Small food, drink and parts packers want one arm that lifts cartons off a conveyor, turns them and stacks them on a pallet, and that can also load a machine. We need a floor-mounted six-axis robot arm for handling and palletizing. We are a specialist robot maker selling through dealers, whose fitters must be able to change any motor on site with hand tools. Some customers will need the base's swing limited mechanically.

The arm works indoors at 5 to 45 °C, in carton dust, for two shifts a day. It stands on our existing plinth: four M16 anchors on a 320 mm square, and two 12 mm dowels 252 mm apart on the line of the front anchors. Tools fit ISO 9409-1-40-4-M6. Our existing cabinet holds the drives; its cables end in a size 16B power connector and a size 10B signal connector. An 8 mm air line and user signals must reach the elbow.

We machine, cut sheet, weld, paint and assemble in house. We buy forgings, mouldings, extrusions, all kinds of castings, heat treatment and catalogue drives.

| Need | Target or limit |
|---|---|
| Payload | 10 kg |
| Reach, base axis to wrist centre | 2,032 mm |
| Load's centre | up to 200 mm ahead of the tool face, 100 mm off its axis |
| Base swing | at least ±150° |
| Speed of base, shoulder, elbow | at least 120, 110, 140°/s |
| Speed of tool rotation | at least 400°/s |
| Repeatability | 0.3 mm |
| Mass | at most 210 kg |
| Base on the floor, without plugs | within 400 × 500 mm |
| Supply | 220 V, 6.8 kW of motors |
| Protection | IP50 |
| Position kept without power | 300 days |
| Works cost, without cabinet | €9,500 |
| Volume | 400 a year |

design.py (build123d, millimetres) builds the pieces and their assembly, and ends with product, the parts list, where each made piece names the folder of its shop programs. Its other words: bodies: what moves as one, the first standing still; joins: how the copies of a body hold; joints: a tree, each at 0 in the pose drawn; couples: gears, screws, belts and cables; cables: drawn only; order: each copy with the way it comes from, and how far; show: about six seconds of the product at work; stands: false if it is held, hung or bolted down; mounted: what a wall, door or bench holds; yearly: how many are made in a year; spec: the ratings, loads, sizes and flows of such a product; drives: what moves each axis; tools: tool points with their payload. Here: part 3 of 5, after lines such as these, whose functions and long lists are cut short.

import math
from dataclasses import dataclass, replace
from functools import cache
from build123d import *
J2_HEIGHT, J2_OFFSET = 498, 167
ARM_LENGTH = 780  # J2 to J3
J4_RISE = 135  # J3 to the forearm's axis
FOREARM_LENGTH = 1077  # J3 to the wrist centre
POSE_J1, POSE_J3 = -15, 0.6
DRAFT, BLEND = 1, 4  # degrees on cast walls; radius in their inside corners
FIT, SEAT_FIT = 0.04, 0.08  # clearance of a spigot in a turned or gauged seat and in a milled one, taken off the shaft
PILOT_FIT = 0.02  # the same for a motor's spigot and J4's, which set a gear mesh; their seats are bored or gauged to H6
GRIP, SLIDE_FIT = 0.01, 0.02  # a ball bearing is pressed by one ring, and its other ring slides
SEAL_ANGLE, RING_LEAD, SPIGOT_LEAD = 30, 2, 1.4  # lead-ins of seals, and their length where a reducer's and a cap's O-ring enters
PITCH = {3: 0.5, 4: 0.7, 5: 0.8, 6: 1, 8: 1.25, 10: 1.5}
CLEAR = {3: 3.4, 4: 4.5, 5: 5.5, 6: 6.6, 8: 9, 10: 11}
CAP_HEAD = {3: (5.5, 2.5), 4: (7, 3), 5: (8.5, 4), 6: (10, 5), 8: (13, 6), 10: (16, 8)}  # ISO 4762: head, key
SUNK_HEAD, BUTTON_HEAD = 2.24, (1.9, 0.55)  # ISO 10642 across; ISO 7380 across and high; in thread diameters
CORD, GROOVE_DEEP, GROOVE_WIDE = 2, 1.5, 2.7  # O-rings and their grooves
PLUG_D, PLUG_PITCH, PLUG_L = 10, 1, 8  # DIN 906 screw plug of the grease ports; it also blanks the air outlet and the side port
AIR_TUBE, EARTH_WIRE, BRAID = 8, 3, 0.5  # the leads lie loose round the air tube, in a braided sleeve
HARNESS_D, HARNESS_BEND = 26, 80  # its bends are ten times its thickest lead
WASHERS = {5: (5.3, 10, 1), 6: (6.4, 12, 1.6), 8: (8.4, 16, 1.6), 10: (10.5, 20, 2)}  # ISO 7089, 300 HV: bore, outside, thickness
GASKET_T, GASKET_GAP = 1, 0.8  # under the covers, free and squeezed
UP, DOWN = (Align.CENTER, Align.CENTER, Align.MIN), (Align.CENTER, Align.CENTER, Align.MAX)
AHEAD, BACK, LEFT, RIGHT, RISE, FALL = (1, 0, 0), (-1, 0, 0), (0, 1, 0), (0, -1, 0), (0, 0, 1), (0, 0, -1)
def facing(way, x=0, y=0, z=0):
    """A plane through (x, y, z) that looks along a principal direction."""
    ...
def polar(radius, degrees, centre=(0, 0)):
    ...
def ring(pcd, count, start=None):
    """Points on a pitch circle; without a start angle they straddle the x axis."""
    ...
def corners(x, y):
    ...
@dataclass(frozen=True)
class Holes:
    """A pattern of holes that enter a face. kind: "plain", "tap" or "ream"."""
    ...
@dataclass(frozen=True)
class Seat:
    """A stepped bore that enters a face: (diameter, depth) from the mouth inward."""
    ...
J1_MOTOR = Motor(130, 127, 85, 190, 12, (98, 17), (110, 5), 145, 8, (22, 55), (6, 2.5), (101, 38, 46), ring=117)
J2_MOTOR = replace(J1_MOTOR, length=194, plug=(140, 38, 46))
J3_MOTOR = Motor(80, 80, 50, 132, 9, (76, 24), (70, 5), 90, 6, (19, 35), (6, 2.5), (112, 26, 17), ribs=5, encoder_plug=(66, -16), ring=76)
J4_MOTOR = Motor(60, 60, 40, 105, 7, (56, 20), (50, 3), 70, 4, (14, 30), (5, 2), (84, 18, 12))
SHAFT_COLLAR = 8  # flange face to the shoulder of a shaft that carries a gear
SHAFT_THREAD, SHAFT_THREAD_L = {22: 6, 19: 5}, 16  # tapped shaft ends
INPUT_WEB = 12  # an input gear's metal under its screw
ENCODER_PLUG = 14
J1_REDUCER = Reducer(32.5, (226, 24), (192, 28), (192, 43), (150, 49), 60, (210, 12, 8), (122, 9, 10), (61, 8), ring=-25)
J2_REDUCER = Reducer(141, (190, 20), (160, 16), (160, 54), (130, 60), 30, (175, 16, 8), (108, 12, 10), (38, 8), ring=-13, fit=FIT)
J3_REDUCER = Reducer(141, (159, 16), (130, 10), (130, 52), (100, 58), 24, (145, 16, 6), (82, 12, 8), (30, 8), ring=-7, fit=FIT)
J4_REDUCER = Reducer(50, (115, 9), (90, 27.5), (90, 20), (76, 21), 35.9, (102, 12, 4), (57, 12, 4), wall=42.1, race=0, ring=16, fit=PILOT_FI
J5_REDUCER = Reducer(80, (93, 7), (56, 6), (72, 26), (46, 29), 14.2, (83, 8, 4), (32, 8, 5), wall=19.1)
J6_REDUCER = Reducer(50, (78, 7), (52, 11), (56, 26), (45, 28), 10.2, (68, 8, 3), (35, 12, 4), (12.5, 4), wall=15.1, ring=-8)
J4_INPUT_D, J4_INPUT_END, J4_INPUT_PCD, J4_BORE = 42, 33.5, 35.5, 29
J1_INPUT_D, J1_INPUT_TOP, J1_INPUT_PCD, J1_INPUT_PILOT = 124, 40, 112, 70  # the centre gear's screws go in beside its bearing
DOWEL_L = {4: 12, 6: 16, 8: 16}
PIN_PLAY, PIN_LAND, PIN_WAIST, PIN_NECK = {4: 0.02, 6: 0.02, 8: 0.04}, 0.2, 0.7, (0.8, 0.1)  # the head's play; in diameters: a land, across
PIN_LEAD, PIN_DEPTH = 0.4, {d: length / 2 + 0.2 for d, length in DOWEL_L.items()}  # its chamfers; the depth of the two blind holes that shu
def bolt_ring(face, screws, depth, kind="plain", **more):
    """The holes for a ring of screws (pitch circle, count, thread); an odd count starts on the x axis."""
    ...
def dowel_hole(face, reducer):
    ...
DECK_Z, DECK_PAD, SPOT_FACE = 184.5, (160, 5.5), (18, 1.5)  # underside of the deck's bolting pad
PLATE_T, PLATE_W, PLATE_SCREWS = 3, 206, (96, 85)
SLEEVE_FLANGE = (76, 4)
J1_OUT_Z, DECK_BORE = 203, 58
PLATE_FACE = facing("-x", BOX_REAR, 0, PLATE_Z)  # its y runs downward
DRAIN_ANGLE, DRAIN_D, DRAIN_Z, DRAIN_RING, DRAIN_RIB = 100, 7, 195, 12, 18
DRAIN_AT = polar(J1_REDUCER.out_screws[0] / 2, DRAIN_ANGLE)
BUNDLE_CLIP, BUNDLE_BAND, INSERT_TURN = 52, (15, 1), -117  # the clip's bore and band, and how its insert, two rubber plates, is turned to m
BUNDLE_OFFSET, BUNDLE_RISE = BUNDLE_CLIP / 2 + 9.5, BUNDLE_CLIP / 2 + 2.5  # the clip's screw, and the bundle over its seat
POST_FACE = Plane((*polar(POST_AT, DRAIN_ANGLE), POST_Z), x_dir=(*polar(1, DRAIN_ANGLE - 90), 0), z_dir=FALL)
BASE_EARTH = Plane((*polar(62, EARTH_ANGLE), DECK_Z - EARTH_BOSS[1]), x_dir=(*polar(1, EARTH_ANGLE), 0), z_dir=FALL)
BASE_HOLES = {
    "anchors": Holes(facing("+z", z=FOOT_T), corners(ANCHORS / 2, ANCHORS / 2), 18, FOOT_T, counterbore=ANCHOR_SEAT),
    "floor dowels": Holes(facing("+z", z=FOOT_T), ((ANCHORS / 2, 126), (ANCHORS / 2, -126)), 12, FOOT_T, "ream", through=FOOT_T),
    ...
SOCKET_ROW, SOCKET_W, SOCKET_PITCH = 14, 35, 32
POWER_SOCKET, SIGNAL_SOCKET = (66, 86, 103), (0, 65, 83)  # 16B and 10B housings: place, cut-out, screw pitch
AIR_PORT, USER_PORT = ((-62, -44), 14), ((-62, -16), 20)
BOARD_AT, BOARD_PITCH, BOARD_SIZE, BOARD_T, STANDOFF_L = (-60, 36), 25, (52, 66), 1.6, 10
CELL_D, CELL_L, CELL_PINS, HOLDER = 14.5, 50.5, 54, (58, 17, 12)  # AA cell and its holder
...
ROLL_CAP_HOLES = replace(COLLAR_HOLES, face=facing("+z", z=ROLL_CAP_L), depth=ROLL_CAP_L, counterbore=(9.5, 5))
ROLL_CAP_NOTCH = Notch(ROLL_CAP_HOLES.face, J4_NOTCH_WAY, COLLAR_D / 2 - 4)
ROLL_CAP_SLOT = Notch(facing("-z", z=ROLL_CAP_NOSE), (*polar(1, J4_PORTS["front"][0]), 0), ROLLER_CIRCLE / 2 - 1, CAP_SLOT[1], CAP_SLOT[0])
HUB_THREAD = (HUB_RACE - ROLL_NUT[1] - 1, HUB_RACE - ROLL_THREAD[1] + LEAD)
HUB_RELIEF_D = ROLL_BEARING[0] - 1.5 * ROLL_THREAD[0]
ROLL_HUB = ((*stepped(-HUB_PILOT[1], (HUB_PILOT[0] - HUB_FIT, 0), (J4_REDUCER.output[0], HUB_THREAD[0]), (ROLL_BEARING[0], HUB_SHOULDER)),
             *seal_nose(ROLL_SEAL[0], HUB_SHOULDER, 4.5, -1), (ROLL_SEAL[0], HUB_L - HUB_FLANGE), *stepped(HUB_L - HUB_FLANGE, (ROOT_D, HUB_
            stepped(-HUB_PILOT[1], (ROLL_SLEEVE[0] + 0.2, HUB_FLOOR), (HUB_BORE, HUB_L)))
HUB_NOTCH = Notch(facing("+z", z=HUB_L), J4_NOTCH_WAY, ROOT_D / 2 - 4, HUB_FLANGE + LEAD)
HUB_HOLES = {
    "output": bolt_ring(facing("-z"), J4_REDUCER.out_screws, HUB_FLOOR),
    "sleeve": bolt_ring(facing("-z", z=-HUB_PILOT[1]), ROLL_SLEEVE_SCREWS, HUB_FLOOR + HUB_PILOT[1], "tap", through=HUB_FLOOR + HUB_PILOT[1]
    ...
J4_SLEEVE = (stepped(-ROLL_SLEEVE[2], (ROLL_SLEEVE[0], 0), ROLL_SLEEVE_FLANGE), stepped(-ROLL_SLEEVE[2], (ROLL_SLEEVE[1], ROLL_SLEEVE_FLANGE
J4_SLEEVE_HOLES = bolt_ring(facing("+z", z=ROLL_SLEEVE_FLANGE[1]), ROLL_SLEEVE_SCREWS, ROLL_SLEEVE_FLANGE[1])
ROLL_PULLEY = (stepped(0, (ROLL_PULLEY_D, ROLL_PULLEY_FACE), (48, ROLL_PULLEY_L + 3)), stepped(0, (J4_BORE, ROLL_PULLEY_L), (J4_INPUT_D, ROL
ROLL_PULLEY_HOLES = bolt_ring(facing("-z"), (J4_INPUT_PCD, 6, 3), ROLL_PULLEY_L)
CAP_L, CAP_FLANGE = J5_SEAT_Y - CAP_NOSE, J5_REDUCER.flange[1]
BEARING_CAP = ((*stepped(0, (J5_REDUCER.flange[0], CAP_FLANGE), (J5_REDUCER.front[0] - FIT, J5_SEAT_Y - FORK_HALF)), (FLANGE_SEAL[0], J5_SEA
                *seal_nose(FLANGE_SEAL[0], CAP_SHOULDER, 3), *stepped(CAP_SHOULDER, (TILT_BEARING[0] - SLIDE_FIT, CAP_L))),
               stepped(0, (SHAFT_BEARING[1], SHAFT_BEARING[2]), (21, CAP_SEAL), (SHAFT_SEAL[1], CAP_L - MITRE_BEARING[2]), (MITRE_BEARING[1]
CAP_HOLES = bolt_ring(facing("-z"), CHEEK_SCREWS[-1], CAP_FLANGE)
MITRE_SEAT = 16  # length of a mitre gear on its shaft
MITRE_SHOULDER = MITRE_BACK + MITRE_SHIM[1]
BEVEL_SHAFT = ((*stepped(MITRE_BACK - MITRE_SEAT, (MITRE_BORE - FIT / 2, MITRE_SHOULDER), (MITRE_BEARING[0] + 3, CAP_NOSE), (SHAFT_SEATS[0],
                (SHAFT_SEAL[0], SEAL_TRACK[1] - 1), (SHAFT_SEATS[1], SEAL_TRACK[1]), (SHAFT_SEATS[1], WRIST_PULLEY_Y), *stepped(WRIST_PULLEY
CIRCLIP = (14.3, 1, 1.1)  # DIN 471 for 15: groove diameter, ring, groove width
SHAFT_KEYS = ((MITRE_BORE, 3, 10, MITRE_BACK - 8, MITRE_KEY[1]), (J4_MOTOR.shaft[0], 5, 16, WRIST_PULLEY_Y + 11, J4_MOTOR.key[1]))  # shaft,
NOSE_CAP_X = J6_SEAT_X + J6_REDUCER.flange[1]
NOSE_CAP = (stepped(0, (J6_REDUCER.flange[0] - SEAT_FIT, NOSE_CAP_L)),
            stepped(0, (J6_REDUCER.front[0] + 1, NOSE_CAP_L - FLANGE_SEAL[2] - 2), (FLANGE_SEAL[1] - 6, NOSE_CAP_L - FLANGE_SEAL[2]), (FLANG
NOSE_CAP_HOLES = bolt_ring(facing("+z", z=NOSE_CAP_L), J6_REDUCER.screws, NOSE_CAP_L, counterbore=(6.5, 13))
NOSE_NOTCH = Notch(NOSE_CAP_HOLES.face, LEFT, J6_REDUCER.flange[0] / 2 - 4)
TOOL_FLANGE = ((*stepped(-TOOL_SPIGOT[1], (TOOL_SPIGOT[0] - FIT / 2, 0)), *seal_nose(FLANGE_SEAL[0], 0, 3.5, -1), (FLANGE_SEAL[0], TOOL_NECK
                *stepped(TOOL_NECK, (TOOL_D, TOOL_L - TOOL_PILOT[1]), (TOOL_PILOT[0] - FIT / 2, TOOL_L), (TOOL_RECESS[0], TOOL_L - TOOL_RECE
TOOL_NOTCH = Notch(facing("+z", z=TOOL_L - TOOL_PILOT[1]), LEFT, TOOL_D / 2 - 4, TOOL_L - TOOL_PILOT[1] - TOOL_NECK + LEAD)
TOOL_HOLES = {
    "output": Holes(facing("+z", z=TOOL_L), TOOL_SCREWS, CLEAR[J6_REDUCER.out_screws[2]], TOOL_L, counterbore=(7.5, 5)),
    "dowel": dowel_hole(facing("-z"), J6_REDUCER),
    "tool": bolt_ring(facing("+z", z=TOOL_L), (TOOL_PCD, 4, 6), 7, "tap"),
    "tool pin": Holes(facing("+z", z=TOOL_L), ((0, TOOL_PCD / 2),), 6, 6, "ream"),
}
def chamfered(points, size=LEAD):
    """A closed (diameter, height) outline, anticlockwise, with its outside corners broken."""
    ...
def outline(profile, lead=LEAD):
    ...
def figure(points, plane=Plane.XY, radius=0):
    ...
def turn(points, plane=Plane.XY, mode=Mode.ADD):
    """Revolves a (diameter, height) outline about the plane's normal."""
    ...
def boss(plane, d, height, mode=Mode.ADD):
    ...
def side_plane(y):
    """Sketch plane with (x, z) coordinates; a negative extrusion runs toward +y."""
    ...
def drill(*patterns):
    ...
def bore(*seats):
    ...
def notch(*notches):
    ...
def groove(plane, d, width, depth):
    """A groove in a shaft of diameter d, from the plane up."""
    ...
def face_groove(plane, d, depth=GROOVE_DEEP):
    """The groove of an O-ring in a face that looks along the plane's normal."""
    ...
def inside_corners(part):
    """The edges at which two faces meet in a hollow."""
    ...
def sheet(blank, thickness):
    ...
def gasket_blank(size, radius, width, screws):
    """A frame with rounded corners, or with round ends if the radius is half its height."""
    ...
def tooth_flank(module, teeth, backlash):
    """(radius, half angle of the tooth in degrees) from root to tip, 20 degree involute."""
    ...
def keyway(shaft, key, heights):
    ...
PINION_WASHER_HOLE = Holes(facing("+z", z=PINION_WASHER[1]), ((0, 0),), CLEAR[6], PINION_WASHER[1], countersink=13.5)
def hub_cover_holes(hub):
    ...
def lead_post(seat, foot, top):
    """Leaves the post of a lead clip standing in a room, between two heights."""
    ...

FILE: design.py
def turned(profile, *holes, notches=()):
    with BuildPart() as piece:
        turn(outline(profile))
        notch(*notches)
        drill(*holes)
    return piece.part


def make_roll_collar():
    return turned(ROLL_COLLAR, COLLAR_HOLES, *COLLAR_PASSAGES, *COLLAR_PORTS.values())


def make_roll_cap():
    with BuildPart() as cap:
        turn(outline(ROLL_CAP))
        groove(Plane.XY.offset(ROLL_CAP_RING), ROLL_BEARING[1], GROOVE_WIDE, GROOVE_DEEP)
        notch(ROLL_CAP_NOTCH, ROLL_CAP_SLOT)
        drill(ROLL_CAP_HOLES)
    return cap.part


def make_roll_hub():
    with BuildPart() as hub:
        turn(outline(ROLL_HUB))
        groove(Plane.XY.offset(HUB_THREAD[1]), ROLL_BEARING[0], ROLL_THREAD[1], (ROLL_BEARING[0] - HUB_RELIEF_D) / 2)
        notch(HUB_NOTCH)
        drill(*HUB_HOLES.values())
    return hub.part


def make_roll_sleeve():
    return turned(J4_SLEEVE, J4_SLEEVE_HOLES)


def belt_grooves(teeth, z):
    """The grooves of an HTD 5M pulley; one lies on the x axis."""
    width, depth = GROOVE
    with BuildSketch(Plane.XY.offset(z)) as grooves:
        with PolarLocations(pitch_radius(teeth) - BELT_LAND - depth + width, teeth):
            SlotOverall(2 * width, width)
    return grooves.sketch


def make_roll_pulley():
    with BuildPart() as pulley:
        turn(outline(ROLL_PULLEY))
        extrude(belt_grooves(ROLL_TEETH, 0), ROLL_PULLEY_FACE, mode=Mode.SUBTRACT)
        drill(ROLL_PULLEY_HOLES)
    return pulley.part


# ======== Forearm ========
def stadium(plane, radius, span=WRIST_SPAN):
    with BuildSketch(plane) as sketch:
        SlotCenterToCenter(span, 2 * radius)
    return sketch.sketch


@cache
def forearm_body():
    with BuildPart() as body:
        extrude(stadium(side_face(1, WRIST_MID, 0), WRIST_R), WRIST_HALF, both=True)
        boss(facing("+x", ROOT_X[1]), TUBE_D, WRIST_REAR - ROOT_X[1])
        fillet(body.edges(Select.NEW).filter_by(lambda e: e.center().X > WRIST_REAR - WRIST_R - 1), BLEND_R)
        turn([(0, ROOT_X[0]), (ROOT_D, ROOT_X[0]), (ROOT_D, ROOT_X[1]), (TUBE_D + 6, ROOT_X[1]), (TUBE_D - 2, ROOT_X[1] + 6), (0, ROOT_X[1] + 6)], facing("+x"))
        for angle in range(0, 360, 90):  # tapered ribs
            for x, height in ((ROOT_X[1], ROOT_D / 2 - 0.5), (FIN_END, TUBE_D / 2 - 1)):
                with BuildSketch(Plane.YZ.offset(x).rotated((angle, 0, 0))) as rib:
                    Polygon((FIN_T / 2 + 0.5, TUBE_D / 2 - 5), (FIN_T / 2 - 0.5, height), (0.5 - FIN_T / 2, height), (-FIN_T / 2 - 0.5, TUBE_D / 2 - 5), align=None)
                    fillet(rib.vertices().group_by(Axis.Y)[-1], 2)
            loft()
        with BuildSketch(Plane.XY.offset(WRIST_R)):
            with Locations(*WRIST_PADS):
                RectangleRounded(*WRIST_PAD[:2], 4)
        extrude(amount=WRIST_PAD[2], taper=10)
        fillet(inside_corners(body.part).filter_by_position(Axis.X, WRIST_REAR, FORK_X), BLEND / 2)
        x, y, length, width, height = ZERO_PAD
        with BuildSketch(Plane.XY.offset(WRIST_R - 2)):  # zero reference of J5
            with Locations((x, y)):
                RectangleRounded(length, width, 4)
        extrude(amount=height + 2, taper=5)
        with BuildSketch():  # the fork
            with Locations((FORK_X, 0)):
                RectangleRounded(FOREARM_LENGTH, 2 * FORK_HALF, 8, align=(Align.MIN, Align.CENTER))
        extrude(amount=WRIST_R + 20, both=True, mode=Mode.SUBTRACT)
    return body.part


def cheek_windows(side, y):
    """The window of a cheek's motor, and the one through which a hand reaches the other motor's plugs."""
    back, ahead, height = MOTOR_WINDOW
    with BuildSketch(side_face(side, 0, y)) as windows:
        with Locations((WRIST_MOTOR_X[side] + (back + ahead) / 2, 0)):
            RectangleRounded(ahead - back, height, 5)
        with Locations((HAND_WINDOW_X[side], 0)):
            RectangleRounded(*HAND_WINDOW)
    return windows.sketch


@cache
def forearm_room():
    """The tube's bore and the motor bay, with its windows."""
    with BuildPart() as room:
        with BuildSketch(side_plane(0)) as bay:
            with Locations((WRIST_REAR - WRIST_R + TUBE_WALL + 1, 0)):
                Rectangle(FORK_X - WRIST_REAR + WRIST_R - 2 * TUBE_WALL - 2, 2 * (WRIST_R - TUBE_WALL - 1), align=(Align.MIN, Align.CENTER))
            fillet(bay.vertices().group_by(Axis.X)[0], WRIST_R - TUBE_WALL - 2)
            fillet(bay.vertices().group_by(Axis.X)[-1], 4)
        extrude(amount=FORK_HALF, both=True)
        boss(facing("+x", ROOT_X[0]), TUBE_D - 2 * TUBE_WALL, WRIST_REAR - ROOT_X[0])
        for side in (1, -1):
            extrude(cheek_windows(side, FORK_HALF), CHEEK_Y - FORK_HALF)
        lead_post(FOREARM_CLIP, -WRIST_R, FOREARM_CLIP.origin.Z + LEAD_OFFSET + LEAD_POST / 2)
    return room.part


def make_forearm():
    with BuildPart() as forearm:
        add(forearm_body())
        add(forearm_room(), mode=Mode.SUBTRACT)
        for side in (1, -1):  # belt bays
            extrude(stadium(side_face(side, WRIST_MID, CHEEK_Y), WRIST_R - WRIST_RIM), WRIST_HALF - CHEEK_Y, mode=Mode.SUBTRACT)
        bore(*CHEEK_SEATS.values())
        notch(FOREARM_NOTCH)
        drill(*FOREARM_HOLES.values())
    return forearm.part


WRIST_COVER_HOLES = Holes(facing("+z", z=WRIST_COVER[0]), WRIST_COVER_PATTERN, CLEAR[4], WRIST_COVER[0], countersink=9)


def wrist_dome(wall, below=0):
    flange, height, foot, top = WRIST_COVER
    slope, inset = (foot - top) / (height - flange), wall * 1.2
    with BuildPart() as dome:
        loft([stadium(Plane.XY.offset(z), foot - 1.5 - inset - slope * (z - flange)) for z in (-below if wall else flange, height - wall)])
        fillet(dome.edges().group_by(Axis.Z)[-1], 3)
    return dome.part


def make_wrist_cover():
    with BuildPart() as cover:
        extrude(stadium(Plane.XY, WRIST_R), WRIST_COVER[0])
        add(wrist_dome(0))
        add(wrist_dome(COVER_WALL), mode=Mode.SUBTRACT)
        drill(WRIST_COVER_HOLES)
    return cover.part


def wrist_gasket_blank():
    return gasket_blank((WRIST_SPAN + 2 * WRIST_R, 2 * WRIST_R), WRIST_R, WRIST_RIM, WRIST_COVER_PATTERN)


def make_wrist_gasket():
    return sheet(wrist_gasket_blank(), GASKET_T)


# ======== Wrist ========
@cache
def tilt_body():
    disc, width = TILT_DISC
    with BuildPart() as body:
        turn([(0, -TILT_HALF), (TILT_D, -TILT_HALF), (TILT_D, TILT_HALF - width - 10), (disc, TILT_HALF - width), (disc, TILT_HALF), (0, TILT_HALF)], facing("+y"))
        boss(facing("+x"), NOSE_D, NOSE_END)
        with BuildSketch(Plane.XY.offset(disc / 2 - 5)):  # zero reference of J5
            with Locations((0, TILT_HALF - width / 2)):
                RectangleRounded(*TILT_PAD[:2], 3)
        extrude(amount=TILT_PAD[2], taper=5)
        fillet(body.edges(Select.NEW), BLEND / 2)
    return body.part


def make_tilt_body():
    with BuildPart() as tilt:
        add(tilt_body())
        bore(*TILT_SEATS.values())
        notch(TILT_NOTCH)
        drill(*TILT_HOLES.values())
    return tilt.part


def make_bearing_cap():
    return turned(BEARING_CAP, CAP_HOLES)


def key_sketch(plane, width, length):
    with BuildSketch(plane) as sketch:
        SlotOverall(length, width)
    return sketch.sketch


def key_floor(key, apex=0):
    """The floor of a keyway in a shaft that has the mitres' apex at this height; the key is as high as it is wide."""
    shaft, width, _, middle, over = key
    return Plane((shaft / 2 + over - width, 0, apex + middle), x_dir=(0, 0, 1), z_dir=(1, 0, 0))


def make_bevel_shaft():
    with BuildPart() as shaft:
        turn(outline(BEVEL_SHAFT))
        groove(Plane.XY.offset(J5_SEAT_Y), SHAFT_BEARING[0], CIRCLIP[2], (SHAFT_BEARING[0] - CIRCLIP[0]) / 2)
        for key in SHAFT_KEYS:
            extrude(key_sketch(key_floor(key), *key[1:3]), key[1], mode=Mode.SUBTRACT)
    return shaft.part


def make_nose_cap():
    return turned(NOSE_CAP, NOSE_CAP_HOLES, notches=[NOSE_NOTCH])


def make_tool_flange():
    return turned(TOOL_FLANGE, *TOOL_HOLES.values(), notches=[TOOL_NOTCH])


# ======== Bought drives ========
def motor_bays(motor):
    """Where the rotor's core starts and ends, and where the brake starts."""
    return -motor.flange - 6, -round(0.66 * motor.length), -round(0.72 * motor.length)


def motor_section(motor, z):
    with BuildSketch(Plane.XY.offset(z)) as section:
        for turned_by in (0, 90):
            RectangleRounded(motor.body, motor.flat, motor.frame / 40, rotation=turned_by)
        Circle(motor.pcd / 2 - CAP_HEAD[motor.screw][0] / 2 - 1)
        if motor.ribs:
            with PolarLocations(motor.body / 2, 3, -90, 270), GridLocations(1, motor.flat / motor.ribs, 1, motor.ribs - 1):
                Circle(motor.flat / motor.ribs / 4, mode=Mode.SUBTRACT)
    return section.sketch


def motor_stator(motor):
    front, _, brake = motor_bays(motor)
    distance, width, height = motor.plug
    with BuildPart() as stator:
        with BuildSketch():
            RectangleRounded(motor.frame, motor.frame, motor.frame / 16)
            with Locations(*ring(motor.pcd, 4)):
                Circle(CLEAR[motor.screw] / 2, mode=Mode.SUBTRACT)
        extrude(amount=-motor.flange)
        extrude(motor_section(motor, -motor.flange), motor.flange - motor.length)
        turn(outline((stepped(-1, (motor.spigot[0] - PILOT_FIT, motor.spigot[1])), ())))
        socket = facing("-x", -motor.body / 2, 0, -distance)
        with BuildSketch(socket):
            RectangleRounded(width, width, width / 10)
        extrude(amount=0.45 * height if height > width else height)
        if height > width:  # round plug of the large frames
            turn(outline((stepped(0, (0.75 * width, 0.6 * height), (0.9 * width, height)), ())), socket)
        turn([*stepped(-motor.length, (0.7 * motor.frame, brake), (motor.frame / 2 + 1, front + 1), (motor.shaft[0] + 6.1, motor.spigot[1])), (0, motor.spigot[1]), (0, -motor.length)], mode=Mode.SUBTRACT)
    return stator.part


def shaft_key(shaft, key, start, end):
    """A key with round ends on the +x side of a shaft."""
    plane = Plane((shaft / 2 + key[1], 0, (start + end) / 2), x_dir=(0, 0, 1), z_dir=(-1, 0, 0))
    extrude(key_sketch(plane, key[0], abs(end - start)), key[0])


def motor_rotor(motor):
    front, rear, _ = motor_bays(motor)
    d, length = motor.shaft
    shoulder = SHAFT_COLLAR if d in SHAFT_THREAD else motor.spigot[1]
    with BuildPart() as rotor:
        turn(outline((stepped(-motor.length - motor.cap[1] / 2, (d, rear), (motor.frame / 2, front), (d + 6, shoulder), (d - FIT / 2, length)), ())))
        shaft_key(d, motor.key, 0.35 * length, length - 2)
        if d in SHAFT_THREAD:
            drill(shaft_thread(motor))
    return rotor.part


def shaft_thread(motor):
    return Holes(facing("+z", z=motor.shaft[1]), ((0, 0),), SHAFT_THREAD[motor.shaft[0]], SHAFT_THREAD_L, "tap")


def motor_brake(motor):
    top = motor_bays(motor)[2]
    return turned((stepped(-motor.length, (0.7 * motor.frame, top)), stepped(-motor.length, (motor.shaft[0] + 0.4, top))))


def motor_encoder(motor):
    d, length = motor.cap
    reach, beside = motor.encoder_plug or (d / 2 + min(motor.plug[2], 22), 0)
    with BuildPart() as encoder:
        if motor.ribs:
            extrude(motor_section(motor, -motor.length), -length)
        else:
            boss(facing("-z", z=-motor.length), d, length)
            fillet(encoder.edges().group_by(Axis.Z)[0], 2)
        with BuildSketch(facing("-x", 0, beside, -motor.length - length / 2)):
            RectangleRounded(ENCODER_PLUG, ENCODER_PLUG, 3)
        extrude(amount=reach)
        boss(facing("-z", z=-motor.length), motor.shaft[0] + 0.4, length / 2 + 1, Mode.SUBTRACT)
    return encoder.part


def case_holes(reducer):
    return bolt_ring(facing("+z", z=reducer.flange[1]), reducer.screws, reducer.flange[1], counterbore=reducer.sunk)


def reducer_case(reducer):
    (back, behind), (front, ahead), (flange, thickness) = reducer.back, reducer.front, reducer.flange
    d, rear = reducer.output[0], [(reducer.wall, 3 - behind)] if reducer.wall else []
    race = [(d + 0.1, 0.95), (d + reducer.race + 0.1, thickness - 0.95)] if reducer.race else []
    with BuildPart() as case:
        turn(outline((stepped(-behind, (back - reducer.fit, 0), (flange - SEAT_FIT, thickness), (front - reducer.fit, ahead)), stepped(-behind, *rear, *race, (d + reducer.gap, ahead)))))
        if reducer.ring:
            groove(Plane.XY.offset(reducer.ring), back if reducer.ring < 0 else front, GROOVE_WIDE, GROOVE_DEEP)
        drill(case_holes(reducer))
    return case.part


def output_threads(reducer):
    return bolt_ring(facing("+z", z=reducer.output[1]), reducer.out_screws, 2 * reducer.out_screws[2] + 3, "tap")


def reducer_output(reducer, rear=(), front=(), face_seal=0):
    """rear and front: (diameter, depth) of a recess in that end; face_seal: diameter of an O-ring's groove."""
    d, face = reducer.output
    start = -reducer.back[1] + (4 if reducer.wall else 0)
    inner = [(reducer.bore, face - front[1]), (front[0], face)] if front else [(reducer.bore, face)]
    race = [(d - FIT, 1), (d + reducer.race, reducer.flange[1] - 1)] if reducer.race else []
    with BuildPart() as output:
        turn(outline((stepped(start, *race, (d - SEAT_FIT, face)), stepped(start, *([(rear[0], start + rear[1])] if rear else []), *inner))))
        if face_seal:
            face_groove(Plane.XY.offset(face), face_seal)
        drill(output_threads(reducer))
        if reducer.dowel:
            drill(dowel_hole(facing("+z", z=face), reducer))
    return output.part


CARRIER_DRAIN = Holes(facing("+z", z=J1_REDUCER.output[1]), ((DRAIN_AT[0], -DRAIN_AT[1]),), DRAIN_D, J1_REDUCER.output[1] + J1_REDUCER.back[1])


def make_j1_carrier():
    """With its grease passage, and a lead-in for the cable sleeve's O-ring."""
    recess = SLEEVE_FLANGE[0] + 0.2, SLEEVE_FLANGE[1] + 0.1
    with BuildPart() as carrier:
        add(reducer_output(J1_REDUCER, rear=(GEAR_BEARING[0], J1_REDUCER.back[1] + 1)))
        bore(Seat(CARRIER_DRAIN.face, (recess, (J1_REDUCER.bore, J1_SLEEVE_RING)), (J1_REDUCER.bore, RING_LEAD)))
        drill(CARRIER_DRAIN)
        face_groove(Plane(CARRIER_DRAIN.places()[0]), DRAIN_RING)
    return carrier.part


J1_INPUT_THREADS = bolt_ring(facing("-z", z=-J1_INPUT_TOP), (J1_INPUT_PCD, 6, 5), 9, "tap", through=9)
J4_INPUT_THREADS = bolt_ring(facing("-z", z=-J4_INPUT_END), (J4_INPUT_PCD, 6, 3), 6, "tap")


def make_j1_reducer_input():
    top = -J1_INPUT_TOP
    return turned((stepped(top - 3, (J1_INPUT_PILOT - FIT, top), (J1_INPUT_D, top + 9), (GEAR_BEARING[0] - 0.1, 0)), stepped(top - 3, (J1_REDUCER.bore + 4, 0))), J1_INPUT_THREADS)


NIPPLE_PORT = Holes(facing("-z", *NIPPLE_AT, -J4_REDUCER.back[1] - NIPPLE_BOSS[1]), ((0, 0),), NIPPLE[0], NIPPLE_BOSS[1] + 4, "tap", through=NIPPLE_BOSS[1] + 4)


def make_j4_reducer_case():
    """With a grease port in its back wall, behind the gear."""
    with BuildPart() as case:
        add(reducer_case(J4_REDUCER))
        boss(NIPPLE_PORT.face, NIPPLE_BOSS[0], -NIPPLE_BOSS[1])
        drill(NIPPLE_PORT)
    return case.part


def make_j4_reducer_input():
    top = J4_REDUCER.output[1] - HUB_PILOT[1] - 1
    return turned((stepped(-J4_INPUT_END, (J4_INPUT_D - FIT, -10), (J4_REDUCER.bore - 0.1, top)), stepped(-J4_INPUT_END, (J4_BORE, top))), J4_INPUT_THREADS)


def input_gear(motor, reducer, reach):
    """The input gear that comes with a cycloidal reducer, in its motor's frame."""
    (d, length), thread = motor.shaft, SHAFT_THREAD[motor.shaft[0]]
    with BuildPart() as gear:
        turn(outline((stepped(SHAFT_COLLAR, (d + 16, length + 4), (reducer.bore - 1, reach)),
                      stepped(SHAFT_COLLAR, (d, length + 1), (CLEAR[thread], length + INPUT_WEB), (CAP_HEAD[thread][0] + 1, reach)))))
        keyway(d, motor.key, (SHAFT_COLLAR, length))
    return gear.part


def input_shaft(reducer, d, shoulder, end):
    """The shaft of a strain wave reducer; shoulder and end lie behind the seat."""
    turn(outline((stepped(-end, (d - FIT / 2, -shoulder), (reducer.wall - 0.1, 3 - reducer.back[1]), (reducer.bore - 0.1, reducer.front[1] - 8)), ())))

def make_j5_reducer_input():
    d, shoulder, end = J4_MOTOR.shaft[0], WRIST_PULLEY_Y - J5_SEAT_Y, SHAFT_END - J5_SEAT_Y
    with BuildPart() as shaft:
        input_shaft(J5_REDUCER, d, shoulder, end)
        shaft_key(d, J4_MOTOR.key, 3 - end, -shoulder - 3)
    return shaft.part


def make_j6_reducer_input():
    """Its key comes out, so that shim rings pass."""
    key = SHAFT_KEYS[0]
    with BuildPart() as shaft:
        input_shaft(J6_REDUCER, MITRE_BORE, J6_SEAT_X - MITRE_SHOULDER, J6_SEAT_X - MITRE_BACK + MITRE_SEAT)
        extrude(key_sketch(key_floor(key, -J6_SEAT_X), *key[1:3]), key[1], mode=Mode.SUBTRACT)
    return shaft.part


def make_mitre_gear():
    """Origin at the apex of the pitch cone; a tooth lies on the x axis."""
    pitch, slant = MITRE_MODULE * MITRE_TEETH / 2, math.sqrt(0.5)
    cone, virtual = pitch / slant, MITRE_TEETH / slant
    toe = 1 - MITRE_FACE / cone

    def on_cone(height, share):
        return 2 * share * (pitch + height * slant), share * (pitch - height * slant)

    tip, root, bore_end = MITRE_MODULE, -1.6 * MITRE_MODULE, MITRE_BACK - MITRE_SEAT
    flank = [polar(r, 180 / virtual - half, (-cone, 0)) for r, half in tooth_flank(MITRE_MODULE, virtual, BACKLASH / 2)]
    side = [*flank, (flank[-1][0] + 0.5, flank[-1][1])]
    with BuildPart() as gap:
        loft([figure([(share * h, share * way * w) for way in (1, -1) for h, w in side[::way]], Plane((share * pitch, 0, share * pitch), x_dir=(1, 0, -1), z_dir=(1, 0, 1)))
              for share in (toe - 0.05, 1.05)], ruled=True)
    with BuildPart() as gear:
        turn([(MITRE_BORE, bore_end), on_cone(root, toe), on_cone(tip, toe), on_cone(tip, 1), on_cone(root, 1), (MITRE_HUB, on_cone(root, 1)[1]), (MITRE_HUB, MITRE_BACK), (MITRE_BORE, MITRE_BACK)])
        with PolarLocations(0, MITRE_TEETH, start_angle=180 / MITRE_TEETH):
            add(gap.part, mode=Mode.SUBTRACT)
        keyway(MITRE_BORE, MITRE_KEY, (0, MITRE_BACK))
        drill(MITRE_SET)
    return gear.part


def set_screw_hole(hub, bore_d, z):
    return Holes(facing("+y", 0, hub / 2, z), ((0, 0),), 4, (hub - bore_d) / 2 + 1, "tap", through=(hub - bore_d) / 2 + 1)


MITRE_SET = set_screw_hole(MITRE_HUB, MITRE_BORE, MITRE_BACK - 5)
PULLEY_SET = set_screw_hole(PULLEY_HUB[0], J4_MOTOR.shaft[0], PULLEY_HUB[1] / 2)


def timing_pulley(flanged):
    """A motor's pulley guides its belt; the driven one has no flanges, so that the belt slides on."""
    (flange, rim), hub, tips = PULLEY_FLANGE, PULLEY_HUB[1], 2 * (pitch_radius(PULLEY_TEETH) - BELT_LAND)
    length = hub + 2 * rim + PULLEY_FACE
    steps, teeth = ([(flange, hub + rim), (tips, length - rim), (flange, length)], hub + rim) if flanged else ([(tips, length)], hub)
    with BuildPart() as pulley:
        turn(outline((stepped(0, PULLEY_HUB, *steps), stepped(0, (J4_MOTOR.shaft[0], length)))))
        extrude(belt_grooves(PULLEY_TEETH, teeth), length + hub - 2 * teeth, mode=Mode.SUBTRACT)
        keyway(J4_MOTOR.shaft[0], J4_MOTOR.key, (0, length))
        drill(PULLEY_SET)
    return pulley.part


def belt(teeth, first=PULLEY_TEETH):
    """In place round a pulley at the origin and one on the x axis, with a tooth at each far end."""
    span, r1, r2 = belt_span(teeth, large=first), pitch_radius(first), pitch_radius(PULLEY_TEETH)
    lean = math.degrees(math.asin((r1 - r2) / span))
    wrap, run = r1 * math.radians(90 + lean), span * math.cos(math.radians(lean))

    def point(along, out):
        s = abs(along)
        if s < wrap:
            x, y = polar(r1 + out, 180 - math.degrees(s / r1))
        elif s < wrap + run:
            x, y = polar(s - wrap, -lean, polar(r1 + out, 90 - lean))
        else:
            x, y = polar(r2 + out, math.degrees((teeth * BELT_PITCH / 2 - s) / r2), (span, 0))
        return x, y if along > 0 else -y

    tooth = [(side * u, -BELT_LAND - deep) for side in (-1, 1) for u, deep in BELT_TOOTH[::side]]
    with BuildPart() as loop:
        with BuildSketch():
            with BuildLine():
                upper, lower = (Line(point(side * wrap, BELT_BACK), point(side * (wrap + run), BELT_BACK)) for side in (1, -1))
                ThreePointArc(upper @ 0, (-r1 - BELT_BACK, 0), lower @ 0)
                ThreePointArc(upper @ 1, (span + r2 + BELT_BACK, 0), lower @ 1)
            make_face()
            Polygon(*[point(k * BELT_PITCH + u, out) for k in range(-teeth // 2, teeth // 2) for u, out in tooth][::-1], align=None, mode=Mode.SUBTRACT)
        extrude(amount=BELT_W / 2, both=True)
    return loop.part


# ======== Standard parts ========
def hexagon(plane, across, depth, mode=Mode.ADD):
    with BuildSketch(plane) as sketch:
        RegularPolygon(across / 2, 6, major_radius=False)
    extrude(sketch.sketch, depth, mode=mode)


def shank(d, length):
    return [(0, -length), (d - PITCH.get(d, 1), -length), (d, PITCH.get(d, 1) / 2 - length)]


def cap_screw(d, length):
    head, key = CAP_HEAD[d]
    with BuildPart() as screw:
        turn([*shank(d, length), (d, 0), (head, 0), (head, 0.9 * d), (head - 0.2 * d, d), (0, d)])
        hexagon(Plane.XY.offset(d), key, -0.55 * d, Mode.SUBTRACT)
    return screw.part


def sunk_screw(d, length):
    with BuildPart() as screw:
        turn([*shank(d, length), (d, (1 - SUNK_HEAD) * d / 2), (SUNK_HEAD * d, 0), (0, 0)])
        hexagon(Plane.XY, CAP_HEAD[d][1] * 0.8, -0.4 * d, Mode.SUBTRACT)
    return screw.part


def button_screw(d, length):
    head, height = (d * share for share in BUTTON_HEAD)
    with BuildPart() as screw:
        turn([*shank(d, length), (d, 0), (head, 0), (head, height), (0, height)])
        fillet(screw.edges().group_by(Axis.Z)[-1], 0.85 * height)
        hexagon(Plane.XY.offset(height), CAP_HEAD[d][1] * 0.8, -0.6 * height, Mode.SUBTRACT)
    return screw.part


def set_screw(d, length):
    with BuildPart() as screw:
        turn([*shank(d, length), (d, 0), (0, 0)])
        hexagon(Plane.XY, d / 2, -d / 2, Mode.SUBTRACT)
    return screw.part


def tube(bore_d, d, length):
    with BuildPart() as piece:
        turn([(bore_d, 0), (d, 0), (d, length), (bore_d, length)])
    return piece.part


def dowel(d):
    with BuildPart() as pin:
        turn(chamfered(((0, 0), (d, 0), (d, DOWEL_L[d]), (0, DOWEL_L[d])), d / 10))
    return pin.part


def diamond_pin(d):
    """A round shank, which is pressed in, under a head that bears on two lands across y and is relieved along x."""
    length, head, land, waist = DOWEL_L[d], d - PIN_PLAY[d], PIN_LAND * d, PIN_WAIST * d
    (neck, neck_l), tip = (share * d for share in PIN_NECK), waist * math.sqrt(head**2 - land**2) / (waist - land)
    with BuildPart() as pin:
        turn(outline((stepped(0, (d + GRIP, length / 2), (neck, length / 2 + neck_l), (head, length)), ()), PIN_LEAD))
        with BuildSketch(Plane.XY.offset(length / 2)):
            Circle(d)
            Polygon((waist / 2, 0), (0, tip / 2), (-waist / 2, 0), (0, -tip / 2), mode=Mode.SUBTRACT)
        extrude(amount=length / 2, mode=Mode.SUBTRACT)
    return pin.part


def raceway(bearing, play=0):
    """The inner ring's outside, from the bottom up; the balls run in its groove."""
    bore_d, d, width = bearing
    land, floor = (bore_d + share * (d - bore_d) + 2 * play for share in (0.32, 0.22))
    return stepped(0, (land, 0.35 * width + play), (floor, 0.65 * width - play), (land, width))


def inner_ring(bearing):
    bore_d, _, width = bearing
    with BuildPart() as inner:
        turn([(bore_d, 0.3), (bore_d + 0.6, 0), *raceway(bearing), (bore_d + 0.6, width), (bore_d, width - 0.3)])
    return inner.part


def outer_ring(bearing):
    """With the balls and shields, which stand back from the faces."""
    bore_d, d, width = bearing
    race, balls = d - 0.32 * (d - bore_d), [(across, min(max(z, 0.3), width - 0.3)) for across, z in raceway(bearing, 0.03)]
    with BuildPart() as outer:
        turn([(race, 0.3), (race, 0), (d - 0.6, 0), (d, 0.3), (d, width - 0.3), (d - 0.6, width), (race, width), (race, width - 0.3), *balls[::-1]])
    return outer.part


def roller_ring(way):
    width, seat = ROLL_BEARING[2], ROLL_BEARING[way > 0]
    land, play = ROLLER_CIRCLE + way * ROLLER / 2, 0.03 * (way > 0)
    ridge = [(land, width / 2 - ROLLER / 2 - play), (ROLLER_CIRCLE + ROLLER + 2 * play, width / 2 - ROLLER / 2 - play)]
    half = [(seat, 0.6), (seat - way * 1.2, 0), (land, 0), *ridge]
    with BuildPart() as race:
        turn([*half, *((d, width - z) for d, z in half[::-1])])
    return race.part


def make_roll_nut():
    """KM16 locknut, set with thread locker; it stands on the face that bears on the ring."""
    d, thickness, face = ROLL_NUT
    with BuildPart() as nut:
        turn([(ROLL_BEARING[0], 0), (face, 0), (d, 3), (d, thickness), (ROLL_BEARING[0], thickness)])
        with PolarLocations(d / 2, 4):
            Box(7, 8, thickness, align=UP, mode=Mode.SUBTRACT)
    return nut.part


def lip_seal(size):
    """DIN 3760 A at its nominal sizes; as sold, rim and lip are a few tenths tight. Its open side, with the spring, faces +z."""
    shaft, d, width = size
    lip = min(width, (d - shaft) / 2)
    with BuildPart() as seal:
        turn([(d - 1, 0), (d, 0.1 * width), (d, width), (d - 0.5 * lip, width), (d - 0.5 * lip, 0.3 * width), (shaft + 0.7 * lip, 0.3 * width),
              (shaft + 0.7 * lip, 0.95 * width), (shaft + 0.45 * lip, 0.95 * width), (shaft, 0.72 * width), (shaft + 0.4 * lip, 0.28 * width), (shaft + 0.45 * lip, 0)])
    return seal.part


def o_ring(bore_d):
    with BuildPart() as seal:
        Torus((bore_d + CORD) / 2, CORD / 2)
    return seal.part


def parallel_key(key):
    with BuildPart() as piece:
        extrude(key_sketch(Plane.XY, *key[1:3]), key[1])
    return piece.part


def make_circlip():
    inner = CIRCLIP[0] / 2
    with BuildPart() as clip:
        with BuildSketch():
            with Locations((0, 0.4)):
                Circle(inner + 1.8)
            with Locations((0, -inner - 1.2)):
                RectangleRounded(10, 4.6, 1)
            Circle(inner, mode=Mode.SUBTRACT)
            Rectangle(3.3, 2 * inner, align=(Align.CENTER, Align.MAX), mode=Mode.SUBTRACT)
            with Locations((-3.3, -inner - 1.5), (3.3, -inner - 1.5)):
                Circle(0.85, mode=Mode.SUBTRACT)
        extrude(amount=CIRCLIP[1])
    return clip.part


def make_buffer():
    with BuildPart() as buffer:
        turn([*shank(*BUFFER_STUD), (BUFFER_STUD[0], 0), (BUFFER_D, 0), (BUFFER_D, BUFFER_H - 2), (BUFFER_D - 4, BUFFER_H), (0, BUFFER_H)])
    return buffer.part


BUSH_SCREWS = Holes(facing("+z", z=BUSH_SIZE[2]), BUSH_PATTERN, CLEAR[4], BUSH_SIZE[2], counterbore=(8, 3))


def make_harness_bush():
    """A split frame with a rubber insert; it is closed round the harness, and grips and seals it."""
    with BuildPart() as bush:
        with BuildSketch():
            RectangleRounded(*BUSH_SIZE[:2], 6)
            Circle(HARNESS_D / 2, mode=Mode.SUBTRACT)
        extrude(amount=BUSH_SIZE[2])
        drill(BUSH_SCREWS)
    return bush.part


CLIP_BAND = (12, 0.8)


def p_clip(d, offset, rise, width, band, screw):
    """A rubber-lined P-clip; the cables run along x and the screw lies at +y."""
    with BuildPart() as clip:
        with BuildSketch(Plane.YZ):
            with Locations((0, rise)):
                Circle(rise - 0.1)
            Rectangle(offset + width / 2, 2 * band, align=(Align.MIN, Align.MIN))
            with Locations((0, rise)):
                Circle(d / 2, mode=Mode.SUBTRACT)
        extrude(amount=width / 2, both=True)
        boss(facing("+z", 0, offset), WASHERS[screw][0], 2 * band, Mode.SUBTRACT)
    return clip.part


BLOCK_EAR = 4


def make_plug_block():
    """A frame into which the harness's four keyed M12 sockets clip."""
    with BuildPart() as plugs:
        with BuildSketch():
            RectangleRounded(BLOCK_W, BLOCK_L, 4)
            with Locations(*BLOCK_PATTERN):
                Circle(CLEAR[4] / 2, mode=Mode.SUBTRACT)
        extrude(amount=BLOCK_EAR)
        with BuildSketch():
            RectangleRounded(BLOCK_W, BLOCK_PITCH - 10, 3)
        extrude(amount=BLOCK_H)
        drill(Holes(facing("+z", z=BLOCK_H), BLOCK_SOCKETS, 12, 10))
    return plugs.part


SOCKET_DEPTH, SOCKET_FLANGE = 28, 9


def socket_threads(size):
    return Holes(Plane.XY, corners(SOCKET_PITCH / 2, size[2] / 2), 4, SOCKET_FLANGE, "tap", through=SOCKET_FLANGE)


def lock_threads(size):
    """Take the locking screws of the cabinet cable's plug."""
    return Holes(Plane.XY.offset(PLATE_T), tuple((0, side * (size[1] / 2 - 5.5)) for side in (1, -1)), 4, 10, "tap")


MODULE_PITCH = 14.6
SMALL_PINS = [(6 * (i - 1.5), MODULE_PITCH * (k - 1.5) - 4) for k in range(4) for i in range(4)]
INTERLOCK_PINS = SMALL_PINS[-4], SMALL_PINS[-1]
POWER_PINS = ((4, 13, [(9 * i, MODULE_PITCH * (k - 1.5) + 3) for k in range(4) for i in (-1, 0, 1)]),  # diameter, length, places
              (1.6, 13, [at for at in SMALL_PINS if at not in INTERLOCK_PINS]), (1.6, 9, INTERLOCK_PINS))
PIN_ROOM = (29, 66, 16)
SIGNAL_CONTACTS = Holes(Plane.XY.offset(PLATE_T), tuple((4.6 * (i - 2.5), 6 * (k - 3)) for k in range(7) for i in range(6)), 2.5, 12)


def socket_housing(size):
    """Of a rectangular industrial connector, screwed to the back of the plate."""
    _, length, pitch = size
    with BuildPart() as housing:
        with BuildSketch():
            RectangleRounded(SOCKET_W + 8, pitch + 10, 4)
        extrude(amount=-SOCKET_FLANGE)
        with BuildSketch(Plane.XY.offset(PLATE_T)):
            RectangleRounded(SOCKET_W - 1, length - 1, 2)
        extrude(amount=-PLATE_T - SOCKET_DEPTH)
        drill(socket_threads(size), lock_threads(size))
    return housing.part


def make_power_socket():
    """The robot carries the pins, so that the cabinet's cable ends in finger-safe contacts. They stand in a recess, and the interlock's two part first."""
    floor = Plane.XY.offset(PLATE_T - PIN_ROOM[2])
    with BuildPart() as inlet:
        add(socket_housing(POWER_SOCKET))
        with BuildSketch(floor):
            RectangleRounded(*PIN_ROOM[:2], 2)
        extrude(amount=PIN_ROOM[2], mode=Mode.SUBTRACT)
        for d, length, places in POWER_PINS:
            with Locations(floor), Locations(*places):
                Cylinder(d / 2, length, align=UP)
    return inlet.part


def make_encoder_socket():
    with BuildPart() as socket:
        add(socket_housing(SIGNAL_SOCKET))
        drill(SIGNAL_CONTACTS)
    return socket.part


PORT_L, NUT_T = 26, 4


def port(d, bore_d, depth):
    """A bulkhead fitting, with its head on the plate."""
    with BuildPart() as fitting:
        turn(outline((stepped(-PORT_L, (d, 0), (d + 4, 2)), ())))
        boss(facing("+z", z=2), bore_d, -depth, Mode.SUBTRACT)
    return fitting.part


def port_nut(d):
    with BuildPart() as nut:
        hexagon(Plane.XY, d + 4, NUT_T)
        boss(Plane.XY, d, NUT_T, Mode.SUBTRACT)
    return nut.part


AIR_THREAD_L, AIR_ELBOW = 7, (14, 14, 22)  # push-in elbow: across, height of its branch, reach of its branch


def make_air_elbow():
    """Its thread points down, and its branch, which swivels, along x."""
    across, height, reach = AIR_ELBOW
    with BuildPart() as fitting:
        turn([*shank(PLUG_D, AIR_THREAD_L), (PLUG_D, 0), (across - 1, 0), (across - 1, height + across / 2), (0, height + across / 2)])
        hexagon(Plane.XY, across, 5)
        boss(facing("+x", z=height), across - 2, reach)
        boss(facing("+x", z=height), AIR_TUBE, reach, Mode.SUBTRACT)
        boss(facing("-z", z=height), AIR_TUBE - 2, height + AIR_THREAD_L, Mode.SUBTRACT)
    return fitting.part


def make_grease_nipple():
    d, length, across, height = NIPPLE
    with BuildPart() as nipple:
        turn([*shank(d, length), (d, 0), (4.5, 5), (6.5, 7), (4, height), (0, height)])
        hexagon(Plane.XY, across, 3)
        boss(facing("+z", z=height), 2, -height - length, Mode.SUBTRACT)
    return nipple.part


def make_standoff():
    with BuildPart() as standoff:
        hexagon(Plane.XY, CAP_HEAD[3][0], STANDOFF_L)
        boss(Plane.XY, 3, STANDOFF_L, Mode.SUBTRACT)
    return standoff.part


CELL_Z = CELL_D / 2 + 1.5


def make_cell_holder():
    with BuildPart() as holder:
        Box(*HOLDER, align=UP)
        boss(facing("+x", -CELL_L / 2, 0, CELL_Z), CELL_D, CELL_L, Mode.SUBTRACT)
    return holder.part


def make_cell():
    return turned((stepped(0, (CELL_D, CELL_L - 1), (5, CELL_L)), ()))


TERMINAL_T, TERMINAL_L = 0.8, 18


def make_ring_terminal():
    with BuildPart() as terminal:
        with BuildSketch():
            Circle(4.75)
            Rectangle(9, 3.4, align=(Align.MIN, Align.CENTER))
            Circle(WASHERS[5][0] / 2, mode=Mode.SUBTRACT)
        extrude(amount=TERMINAL_T)
        boss(facing("+x", 7, 0, 2.5), 4.9, TERMINAL_L - 7)
    return terminal.part


# ======== Where everything stands ========
TABLE = Rot(0, 0, 90)
BASE = TABLE * Rot(0, 0, -POSE_J1)
ARM = TABLE * Pos(J2_OFFSET, 0, J2_HEIGHT)
ELBOW = ARM * Pos(0, 0, ARM_LENGTH) * Rot(0, -POSE_J3, 0)
FOREARM = ELBOW * Pos(0, 0, J4_RISE)
WRIST = FOREARM * Pos(FOREARM_LENGTH, 0, 0)
FRAMES = {"base": BASE, "turntable": TABLE, "upper arm": ARM, "elbow": ELBOW, "forearm": FOREARM, "tilt body": WRIST}
FLIP = Rot(180, 0, 0)


def on(frame, plane, lift=0):
    return frame * plane.location * Pos(0, 0, lift)


def up(place, lift):
    return place * Pos(0, 0, lift)


PLATE, FLOOR_LID = on(BASE, PLATE_FACE, GASKET_GAP), on(BASE, BASE_HOLES["floor cover"].face)
BOARD = PLATE * Pos(*BOARD_AT, -STANDOFF_L) * FLIP
HOLDER_AT = up(BOARD, BOARD_T) * Rot(0, 0, 90)
SOCKETS = [PLATE * Pos(x, SOCKET_ROW) for x, _, _ in (POWER_SOCKET, SIGNAL_SOCKET)]
PORTS = [PLATE * Pos(*at, PLATE_T) for at, _ in (AIR_PORT, USER_PORT)]
USER_OUTLET = on(ELBOW, USER_FACE)
PLUG_BLOCK, BUSH = on(ELBOW, ELBOW_HOLES["plug block"].face), on(ELBOW, BUSH_FACE)
EARTHS = {"base": on(BASE, BASE_EARTH), "upper arm": on(ARM, ARM_EARTH)}
CLIPS = {"turntable": [on(TABLE, PAD_TOP) * Pos(*CLIP_AT)], "upper arm": [on(ARM, Plane((0, ARM_IN, z), x_dir=RISE, z_dir=LEFT)) for z in ARM_CLIPS]}
LEAD_CLIPS = {"elbow": on(ELBOW, ELBOW_CLIP), "forearm": on(FOREARM, FOREARM_CLIP)}
INSERT = on(on(BASE, POST_FACE), facing("+x", 0, 0, BUNDLE_RISE)) * Rot(0, 0, INSERT_TURN)

J1_CASE, J1_CARRIER = on(TABLE, J1_SEAT), on(BASE, J1_SEAT)
GEAR = TABLE * Pos(0, 0, GEAR_Z) * Rot(0, 0, J1_MOTOR_ANGLE)
J1_INPUT = up(GEAR, -J1_INPUT_TOP) * FLIP
ADAPTER = on(TABLE, PEDESTAL_FACE)
J1_PINION = TABLE * Pos(*J1_MOTOR_AT, PINION_Z) * Rot(0, 0, J1_MOTOR_ANGLE + 180 / PINION_TEETH)
J1_STATOR, J1_ROTOR = up(ADAPTER, ADAPTER_H) * FLIP, up(J1_PINION, J1_MOTOR_Z - PINION_Z) * FLIP
J1_TUBE = up(BASE, J1_OUT_Z)
J2_CASE, J2_DRIVE = on(TABLE, J2_SEAT), on(TABLE, J2_MOTOR_FACE) * FLIP
J3_CASE, J3_DRIVE = on(ELBOW, J3_SEAT), on(ELBOW, J3_MOTOR_FACE) * FLIP
J3_CARRIER = on(ARM, J3_HUB.face("-y", J3_SEAT_Y))
HUB_COVERS = [on(ARM, hub.face("-y", POCKET_FLOOR + HUB_COVER_T)) for hub in HUBS]
AIR_INLET = on(ELBOW, facing("-x", CASE_X[1] - CASE_WALL, 0, AIR_BOSS[0]))
ELBOW_LID = on(ELBOW, ELBOW_COVER_FACE, GASKET_GAP)

J4_CASE, COLLAR, HUB = on(ELBOW, J4_SEAT), on(ELBOW, COLLAR_FACE), on(FOREARM, facing("+x", HUB_X))
COLLAR_CAP = up(COLLAR, COLLAR_L + ROLL_CAP_GAP)
J4_PULLEY = on(FOREARM, facing("+x", ROLL_PULLEY_X))
J4_DRIVE = on(ELBOW, facing("+x", SHELF_X - MOTOR_PLATE[2], 0, J4_MOTOR_Z)) * Rot(0, 0, 180)
J5_DRIVE, J6_DRIVE = (on(FOREARM, side_face(side, x, CHEEK_Y)) for side, x in WRIST_MOTOR_X.items())
MOTOR_PLATES = [on(ELBOW, J4_PLATE_FACE), J5_DRIVE, J6_DRIVE]
J5_CASE, J6_CASE = on(WRIST, facing("-y", y=J5_SEAT_Y)), on(WRIST, J6_SEAT)
CAP, SHAFT = on(WRIST, facing("+y", y=-J5_SEAT_Y)), on(WRIST, facing("-y"))
J6_INPUT = J6_CASE * Rot(0, 0, 180 / MITRE_TEETH)
MITRES = [SHAFT, up(J6_INPUT, -J6_SEAT_X)]
MITRE_KEYS = [on(mitre, key_floor(SHAFT_KEYS[0])) for mitre in MITRES]
NOSE, TOOL = on(WRIST, facing("+x", NOSE_CAP_X)), on(WRIST, facing("+x", J6_OUT_X))
PULLEYS = [up(J4_DRIVE, J4_BELT_X - PULLEY_MID - SHELF_X + MOTOR_PLATE[2]), *(up(drive, WRIST_PULLEY_Y - CHEEK_Y) for drive in (J5_DRIVE, J6_DRIVE)),
           *(on(FOREARM, side_face(side, FOREARM_LENGTH, WRIST_PULLEY_Y)) for side in (1, -1))]
BELTS = [on(FOREARM, facing("+x", J4_BELT_X)) * Rot(0, 0, 90), *(up(pulley, PULLEY_MID) for pulley in PULLEYS[1:3])]
WRIST_LIDS = [on(FOREARM, FOREARM_HOLES["cover", side].face, GASKET_GAP) for side in (1, -1)]
GEAR_RACE, ROLL_RACE = up(TABLE, CHAMBER_Z[1]), on(FOREARM, facing("+x", ROLL_BEARING_X))
TILT_RACE, TILT_SEAL = (on(WRIST, facing("+y", y=-y)) for y in (CAP_NOSE + TILT_BEARING[2], TILT_HALF))
MITRE_RACE = up(CAP, CAP_L - MITRE_BEARING[2])


def at_holes(frame, holes, lift=0):
    return [frame * place for place in holes.places(lift)]


def behind(frame, holes, lift=0):
    """At the far end of through holes, turned round."""
    return [place * FLIP for place in at_holes(frame, holes, -holes.depth - lift)]


def dowels(frame, holes):
    return at_holes(frame, holes, -DOWEL_L[holes.d] / 2)


def entering(frame, holes):
    """Pins that stand in the piece opposite, and whose heads enter these holes."""
    return [place * FLIP for place in at_holes(frame, holes, DOWEL_L[holes.d] / 2)]


def on_flange(place, motor):
    return behind(place, bolt_ring(Plane.XY, (motor.pcd, 4, motor.screw), motor.flange))


def in_groove(place, start):
    return [up(place, start + GROOVE_WIDE / 2)]


def on_face(place, reducer):
    return [up(place, reducer.output[1] - GROOVE_DEEP + CORD / 2)]


def under(place, depth=GROOVE_DEEP):
    """In a groove of the face on which the place lies, and into which it looks."""
    return [up(place, depth - CORD / 2)]


def on_shaft(place, hole, shaft):
    return at_holes(place, hole, shaft / 2 + 6 - hole.face.origin.Y)


PLATE_SLOTS = Holes(facing("+z", z=MOTOR_PLATE[2]), corners(*MOTOR_PLATE_SCREWS), CLEAR[5], MOTOR_PLATE[2])
BLOCK_EARS = Holes(facing("+z", z=BLOCK_EAR), BLOCK_PATTERN, CLEAR[4], BLOCK_EAR)
ROOT_SEATS, ROOT_PINS = at_holes(FOREARM, FOREARM_HOLES["root"]), dowels(HUB, HUB_HOLES["dowels"])
SMALL_DRIVES = (("J4", "elbow", J4_DRIVE), ("J5", "forearm", J5_DRIVE), ("J6", "forearm", J6_DRIVE))

PULLEY_BODIES = "J4 rotor", "J5 rotor", "J6 rotor", "J5 input", "J6 shaft"

# Small parts, set by set: piece, body, places. Screws of the drive train are class 12.9; they and all set screws go in with medium thread locker.
SETS = {
    "J1 case screws": ("Cap screw M8x40", "turntable", at_holes(TABLE, TABLE_HOLES["J1 case"], J1_REDUCER.flange[1])),
    "J1 carrier screws": ("Cap screw M10x30", "base", at_holes(BASE, BASE_HOLES["carrier"], -SPOT_FACE[1])),
    "J1 pin": ("Diamond pin 8x16", "base", dowels(BASE, BASE_HOLES["carrier dowel"])),
    "J1 case seal": ("O-ring 189x2", "turntable", in_groove(J1_CASE, J1_REDUCER.ring)),
    "J1 sleeve seal": ("O-ring 57x2", "base", in_groove(J1_TUBE, J1_SLEEVE_RING)),
    "J1 drain seal": ("O-ring 10x2", "base", at_holes(J1_CARRIER, CARRIER_DRAIN, CORD / 2 - GROOVE_DEEP)),
    "gear screws": ("Cap screw M5x25", "J1 input", at_holes(GEAR, GEAR_HOLES)),
    "adapter dowel": ("Dowel 6x16", "turntable", dowels(TABLE, TABLE_HOLES["adapter dowel"])),
    "adapter seal": ("O-ring 82x2", "turntable", under(ADAPTER, ADAPTER_GROOVE)),
    "adapter washers": ("Washer M6", "turntable", at_holes(ADAPTER, ADAPTER_HOLES["pedestal"])),
    "adapter screws": ("Cap screw M6x25", "turntable", at_holes(ADAPTER, ADAPTER_HOLES["pedestal"], WASHERS[6][2])),
    "pinion screw": ("Countersunk screw M6x60", "J1 rotor", at_holes(J1_PINION * FLIP, PINION_WASHER_HOLE)),
    "J1 motor seal": ("O-ring 115x2", "turntable", under(J1_STATOR)),
    "J1 motor screws": ("Cap screw M8x25", "turntable", on_flange(J1_STATOR, J1_MOTOR)),
    "J2 case screws": ("Cap screw M8x35", "turntable", at_holes(TABLE, TABLE_HOLES["J2 case"], J2_REDUCER.flange[1])),
    "J2 case seal": ("O-ring 157x2", "turntable", in_groove(J2_CASE, J2_REDUCER.ring)),
    "J2 output washers": ("Washer M10", "upper arm", at_holes(ARM, J2_HUB.holes["output"])),
    "J2 output screws": ("Cap screw M10x30", "upper arm", at_holes(ARM, J2_HUB.holes["output"], WASHERS[10][2])),
    "J2 output seal": ("O-ring 38x2", "upper arm", on_face(J2_CASE, J2_REDUCER)),
    "J2 pin": ("Diamond pin 8x16", "upper arm", entering(ARM, J2_HUB.holes["dowel"])),
    "J2 input screw": ("Cap screw M6x25", "J2 rotor", at_holes(J2_DRIVE, shaft_thread(J2_MOTOR), INPUT_WEB)),
    "J2 motor seal": ("O-ring 115x2", "turntable", under(J2_DRIVE)),
    "J2 motor screws": ("Cap screw M8x25", "turntable", on_flange(J2_DRIVE, J2_MOTOR)),
    "J3 case screws": ("Cap screw M6x30", "elbow", at_holes(ELBOW, ELBOW_HOLES["J3 case"], J3_REDUCER.flange[1])),
    "J3 case seal": ("O-ring 127x2", "elbow", in_groove(J3_CASE, J3_REDUCER.ring)),
    "J3 output washers": ("Washer M8", "upper arm", at_holes(ARM, J3_HUB.holes["output"])),
    "J3 output screws": ("Cap screw M8x25", "upper arm", at_holes(ARM, J3_HUB.holes["output"], WASHERS[8][2])),
    "J3 output seal": ("O-ring 38x2", "upper arm", on_face(J3_CARRIER, J3_REDUCER)),
    "J3 pin": ("Diamond pin 8x16", "upper arm", entering(ARM, J3_HUB.holes["dowel"])),
    "J3 input screw": ("Cap screw M5x25", "J3 rotor", at_holes(J3_DRIVE, shaft_thread(J3_MOTOR), INPUT_WEB)),
    "J3 motor seal": ("O-ring 74x2", "elbow", under(J3_DRIVE)),
    "J3 motor screws": ("Cap screw M6x20", "elbow", on_flange(J3_DRIVE, J3_MOTOR)),
    "hub cover screws": ("Countersunk screw M3x8", "upper arm", [place for cover, hub in zip(HUB_COVERS, HUBS) for place in at_holes(cover, hub_cover_holes(hub))]),
    **{f"{side} buffers": ("Buffer", "upper arm", [at_holes(ARM, hub.holes[f"{side} buffer"])[0] for hub in HUBS]) for side in ("front", "rear")},
    "J4 case screws": ("Cap screw M4x16", "elbow", at_holes(J4_CASE, case_holes(J4_REDUCER), -J4_REDUCER.sunk[1])),
    "J4 case seal": ("O-ring 87x2", "elbow", in_groove(J4_CASE, J4_REDUCER.ring)),
    "J4 output seal": ("O-ring 67x2", "forearm", on_face(J4_CASE, J4_REDUCER)),
    "roll cap seal": ("O-ring 117x2", "elbow", in_groove(COLLAR_CAP, ROLL_CAP_RING)),
    "roll pulley screws": ("Cap screw M3x30", "J4 input", at_holes(J4_PULLEY, ROLL_PULLEY_HOLES)),
    "collar screws": ("Cap screw M5x50", "elbow", at_holes(COLLAR_CAP, ROLL_CAP_HOLES, -ROLL_CAP_HOLES.counterbore[1])),
    "hub screws": ("Cap screw M4x16", "forearm", behind(HUB, HUB_HOLES["output"])),
    "sleeve screws": ("Cap screw M3x10", "forearm", behind(HUB, HUB_HOLES["sleeve"], ROLL_SLEEVE_FLANGE[1])),
    "root dowel": ("Dowel 6x16", "forearm", ROOT_PINS[:1]),
    "root pin": ("Diamond pin 6x16", "forearm", ROOT_PINS[1:]),
    "upper root screws": ("Countersunk screw M5x30", "forearm", ROOT_SEATS[:4]),
    "lower root screws": ("Countersunk screw M5x30", "forearm", ROOT_SEATS[4:]),
    **{f"{axis} motor screws": ("Cap screw M4x12", body, on_flange(drive, J4_MOTOR)) for axis, body, drive in SMALL_DRIVES},
    **{f"{axis} plate washers": ("Washer M5", body, at_holes(plate, PLATE_SLOTS)) for (axis, body, _), plate in zip(SMALL_DRIVES, MOTOR_PLATES)},
    **{f"{axis} plate screws": ("Cap screw M5x12", body, at_holes(plate, PLATE_SLOTS, 1)) for (axis, body, _), plate in zip(SMALL_DRIVES, MOTOR_PLATES)},
    **{f"{body} pulley screw": ("Set screw M4x6", body, on_shaft(pulley, PULLEY_SET, J4_MOTOR.shaft[0])) for body, pulley in zip(PULLEY_BODIES, PULLEYS)},
    **{f"{body} mitre screw": ("Set screw M4x6", body, on_shaft(mitre, MITRE_SET, MITRE_BORE)) for body, mitre in zip(("J6 shaft", "J6 input"), MITRES)},
    "J5 case screws": ("Cap screw M4x14", "forearm", at_holes(FOREARM, FOREARM_HOLES["cheek", 1], J5_REDUCER.flange[1])),
    "J5 output washers": ("Sealing washer M5", "tilt body", behind(WRIST, TILT_HOLES["J5 output"])),
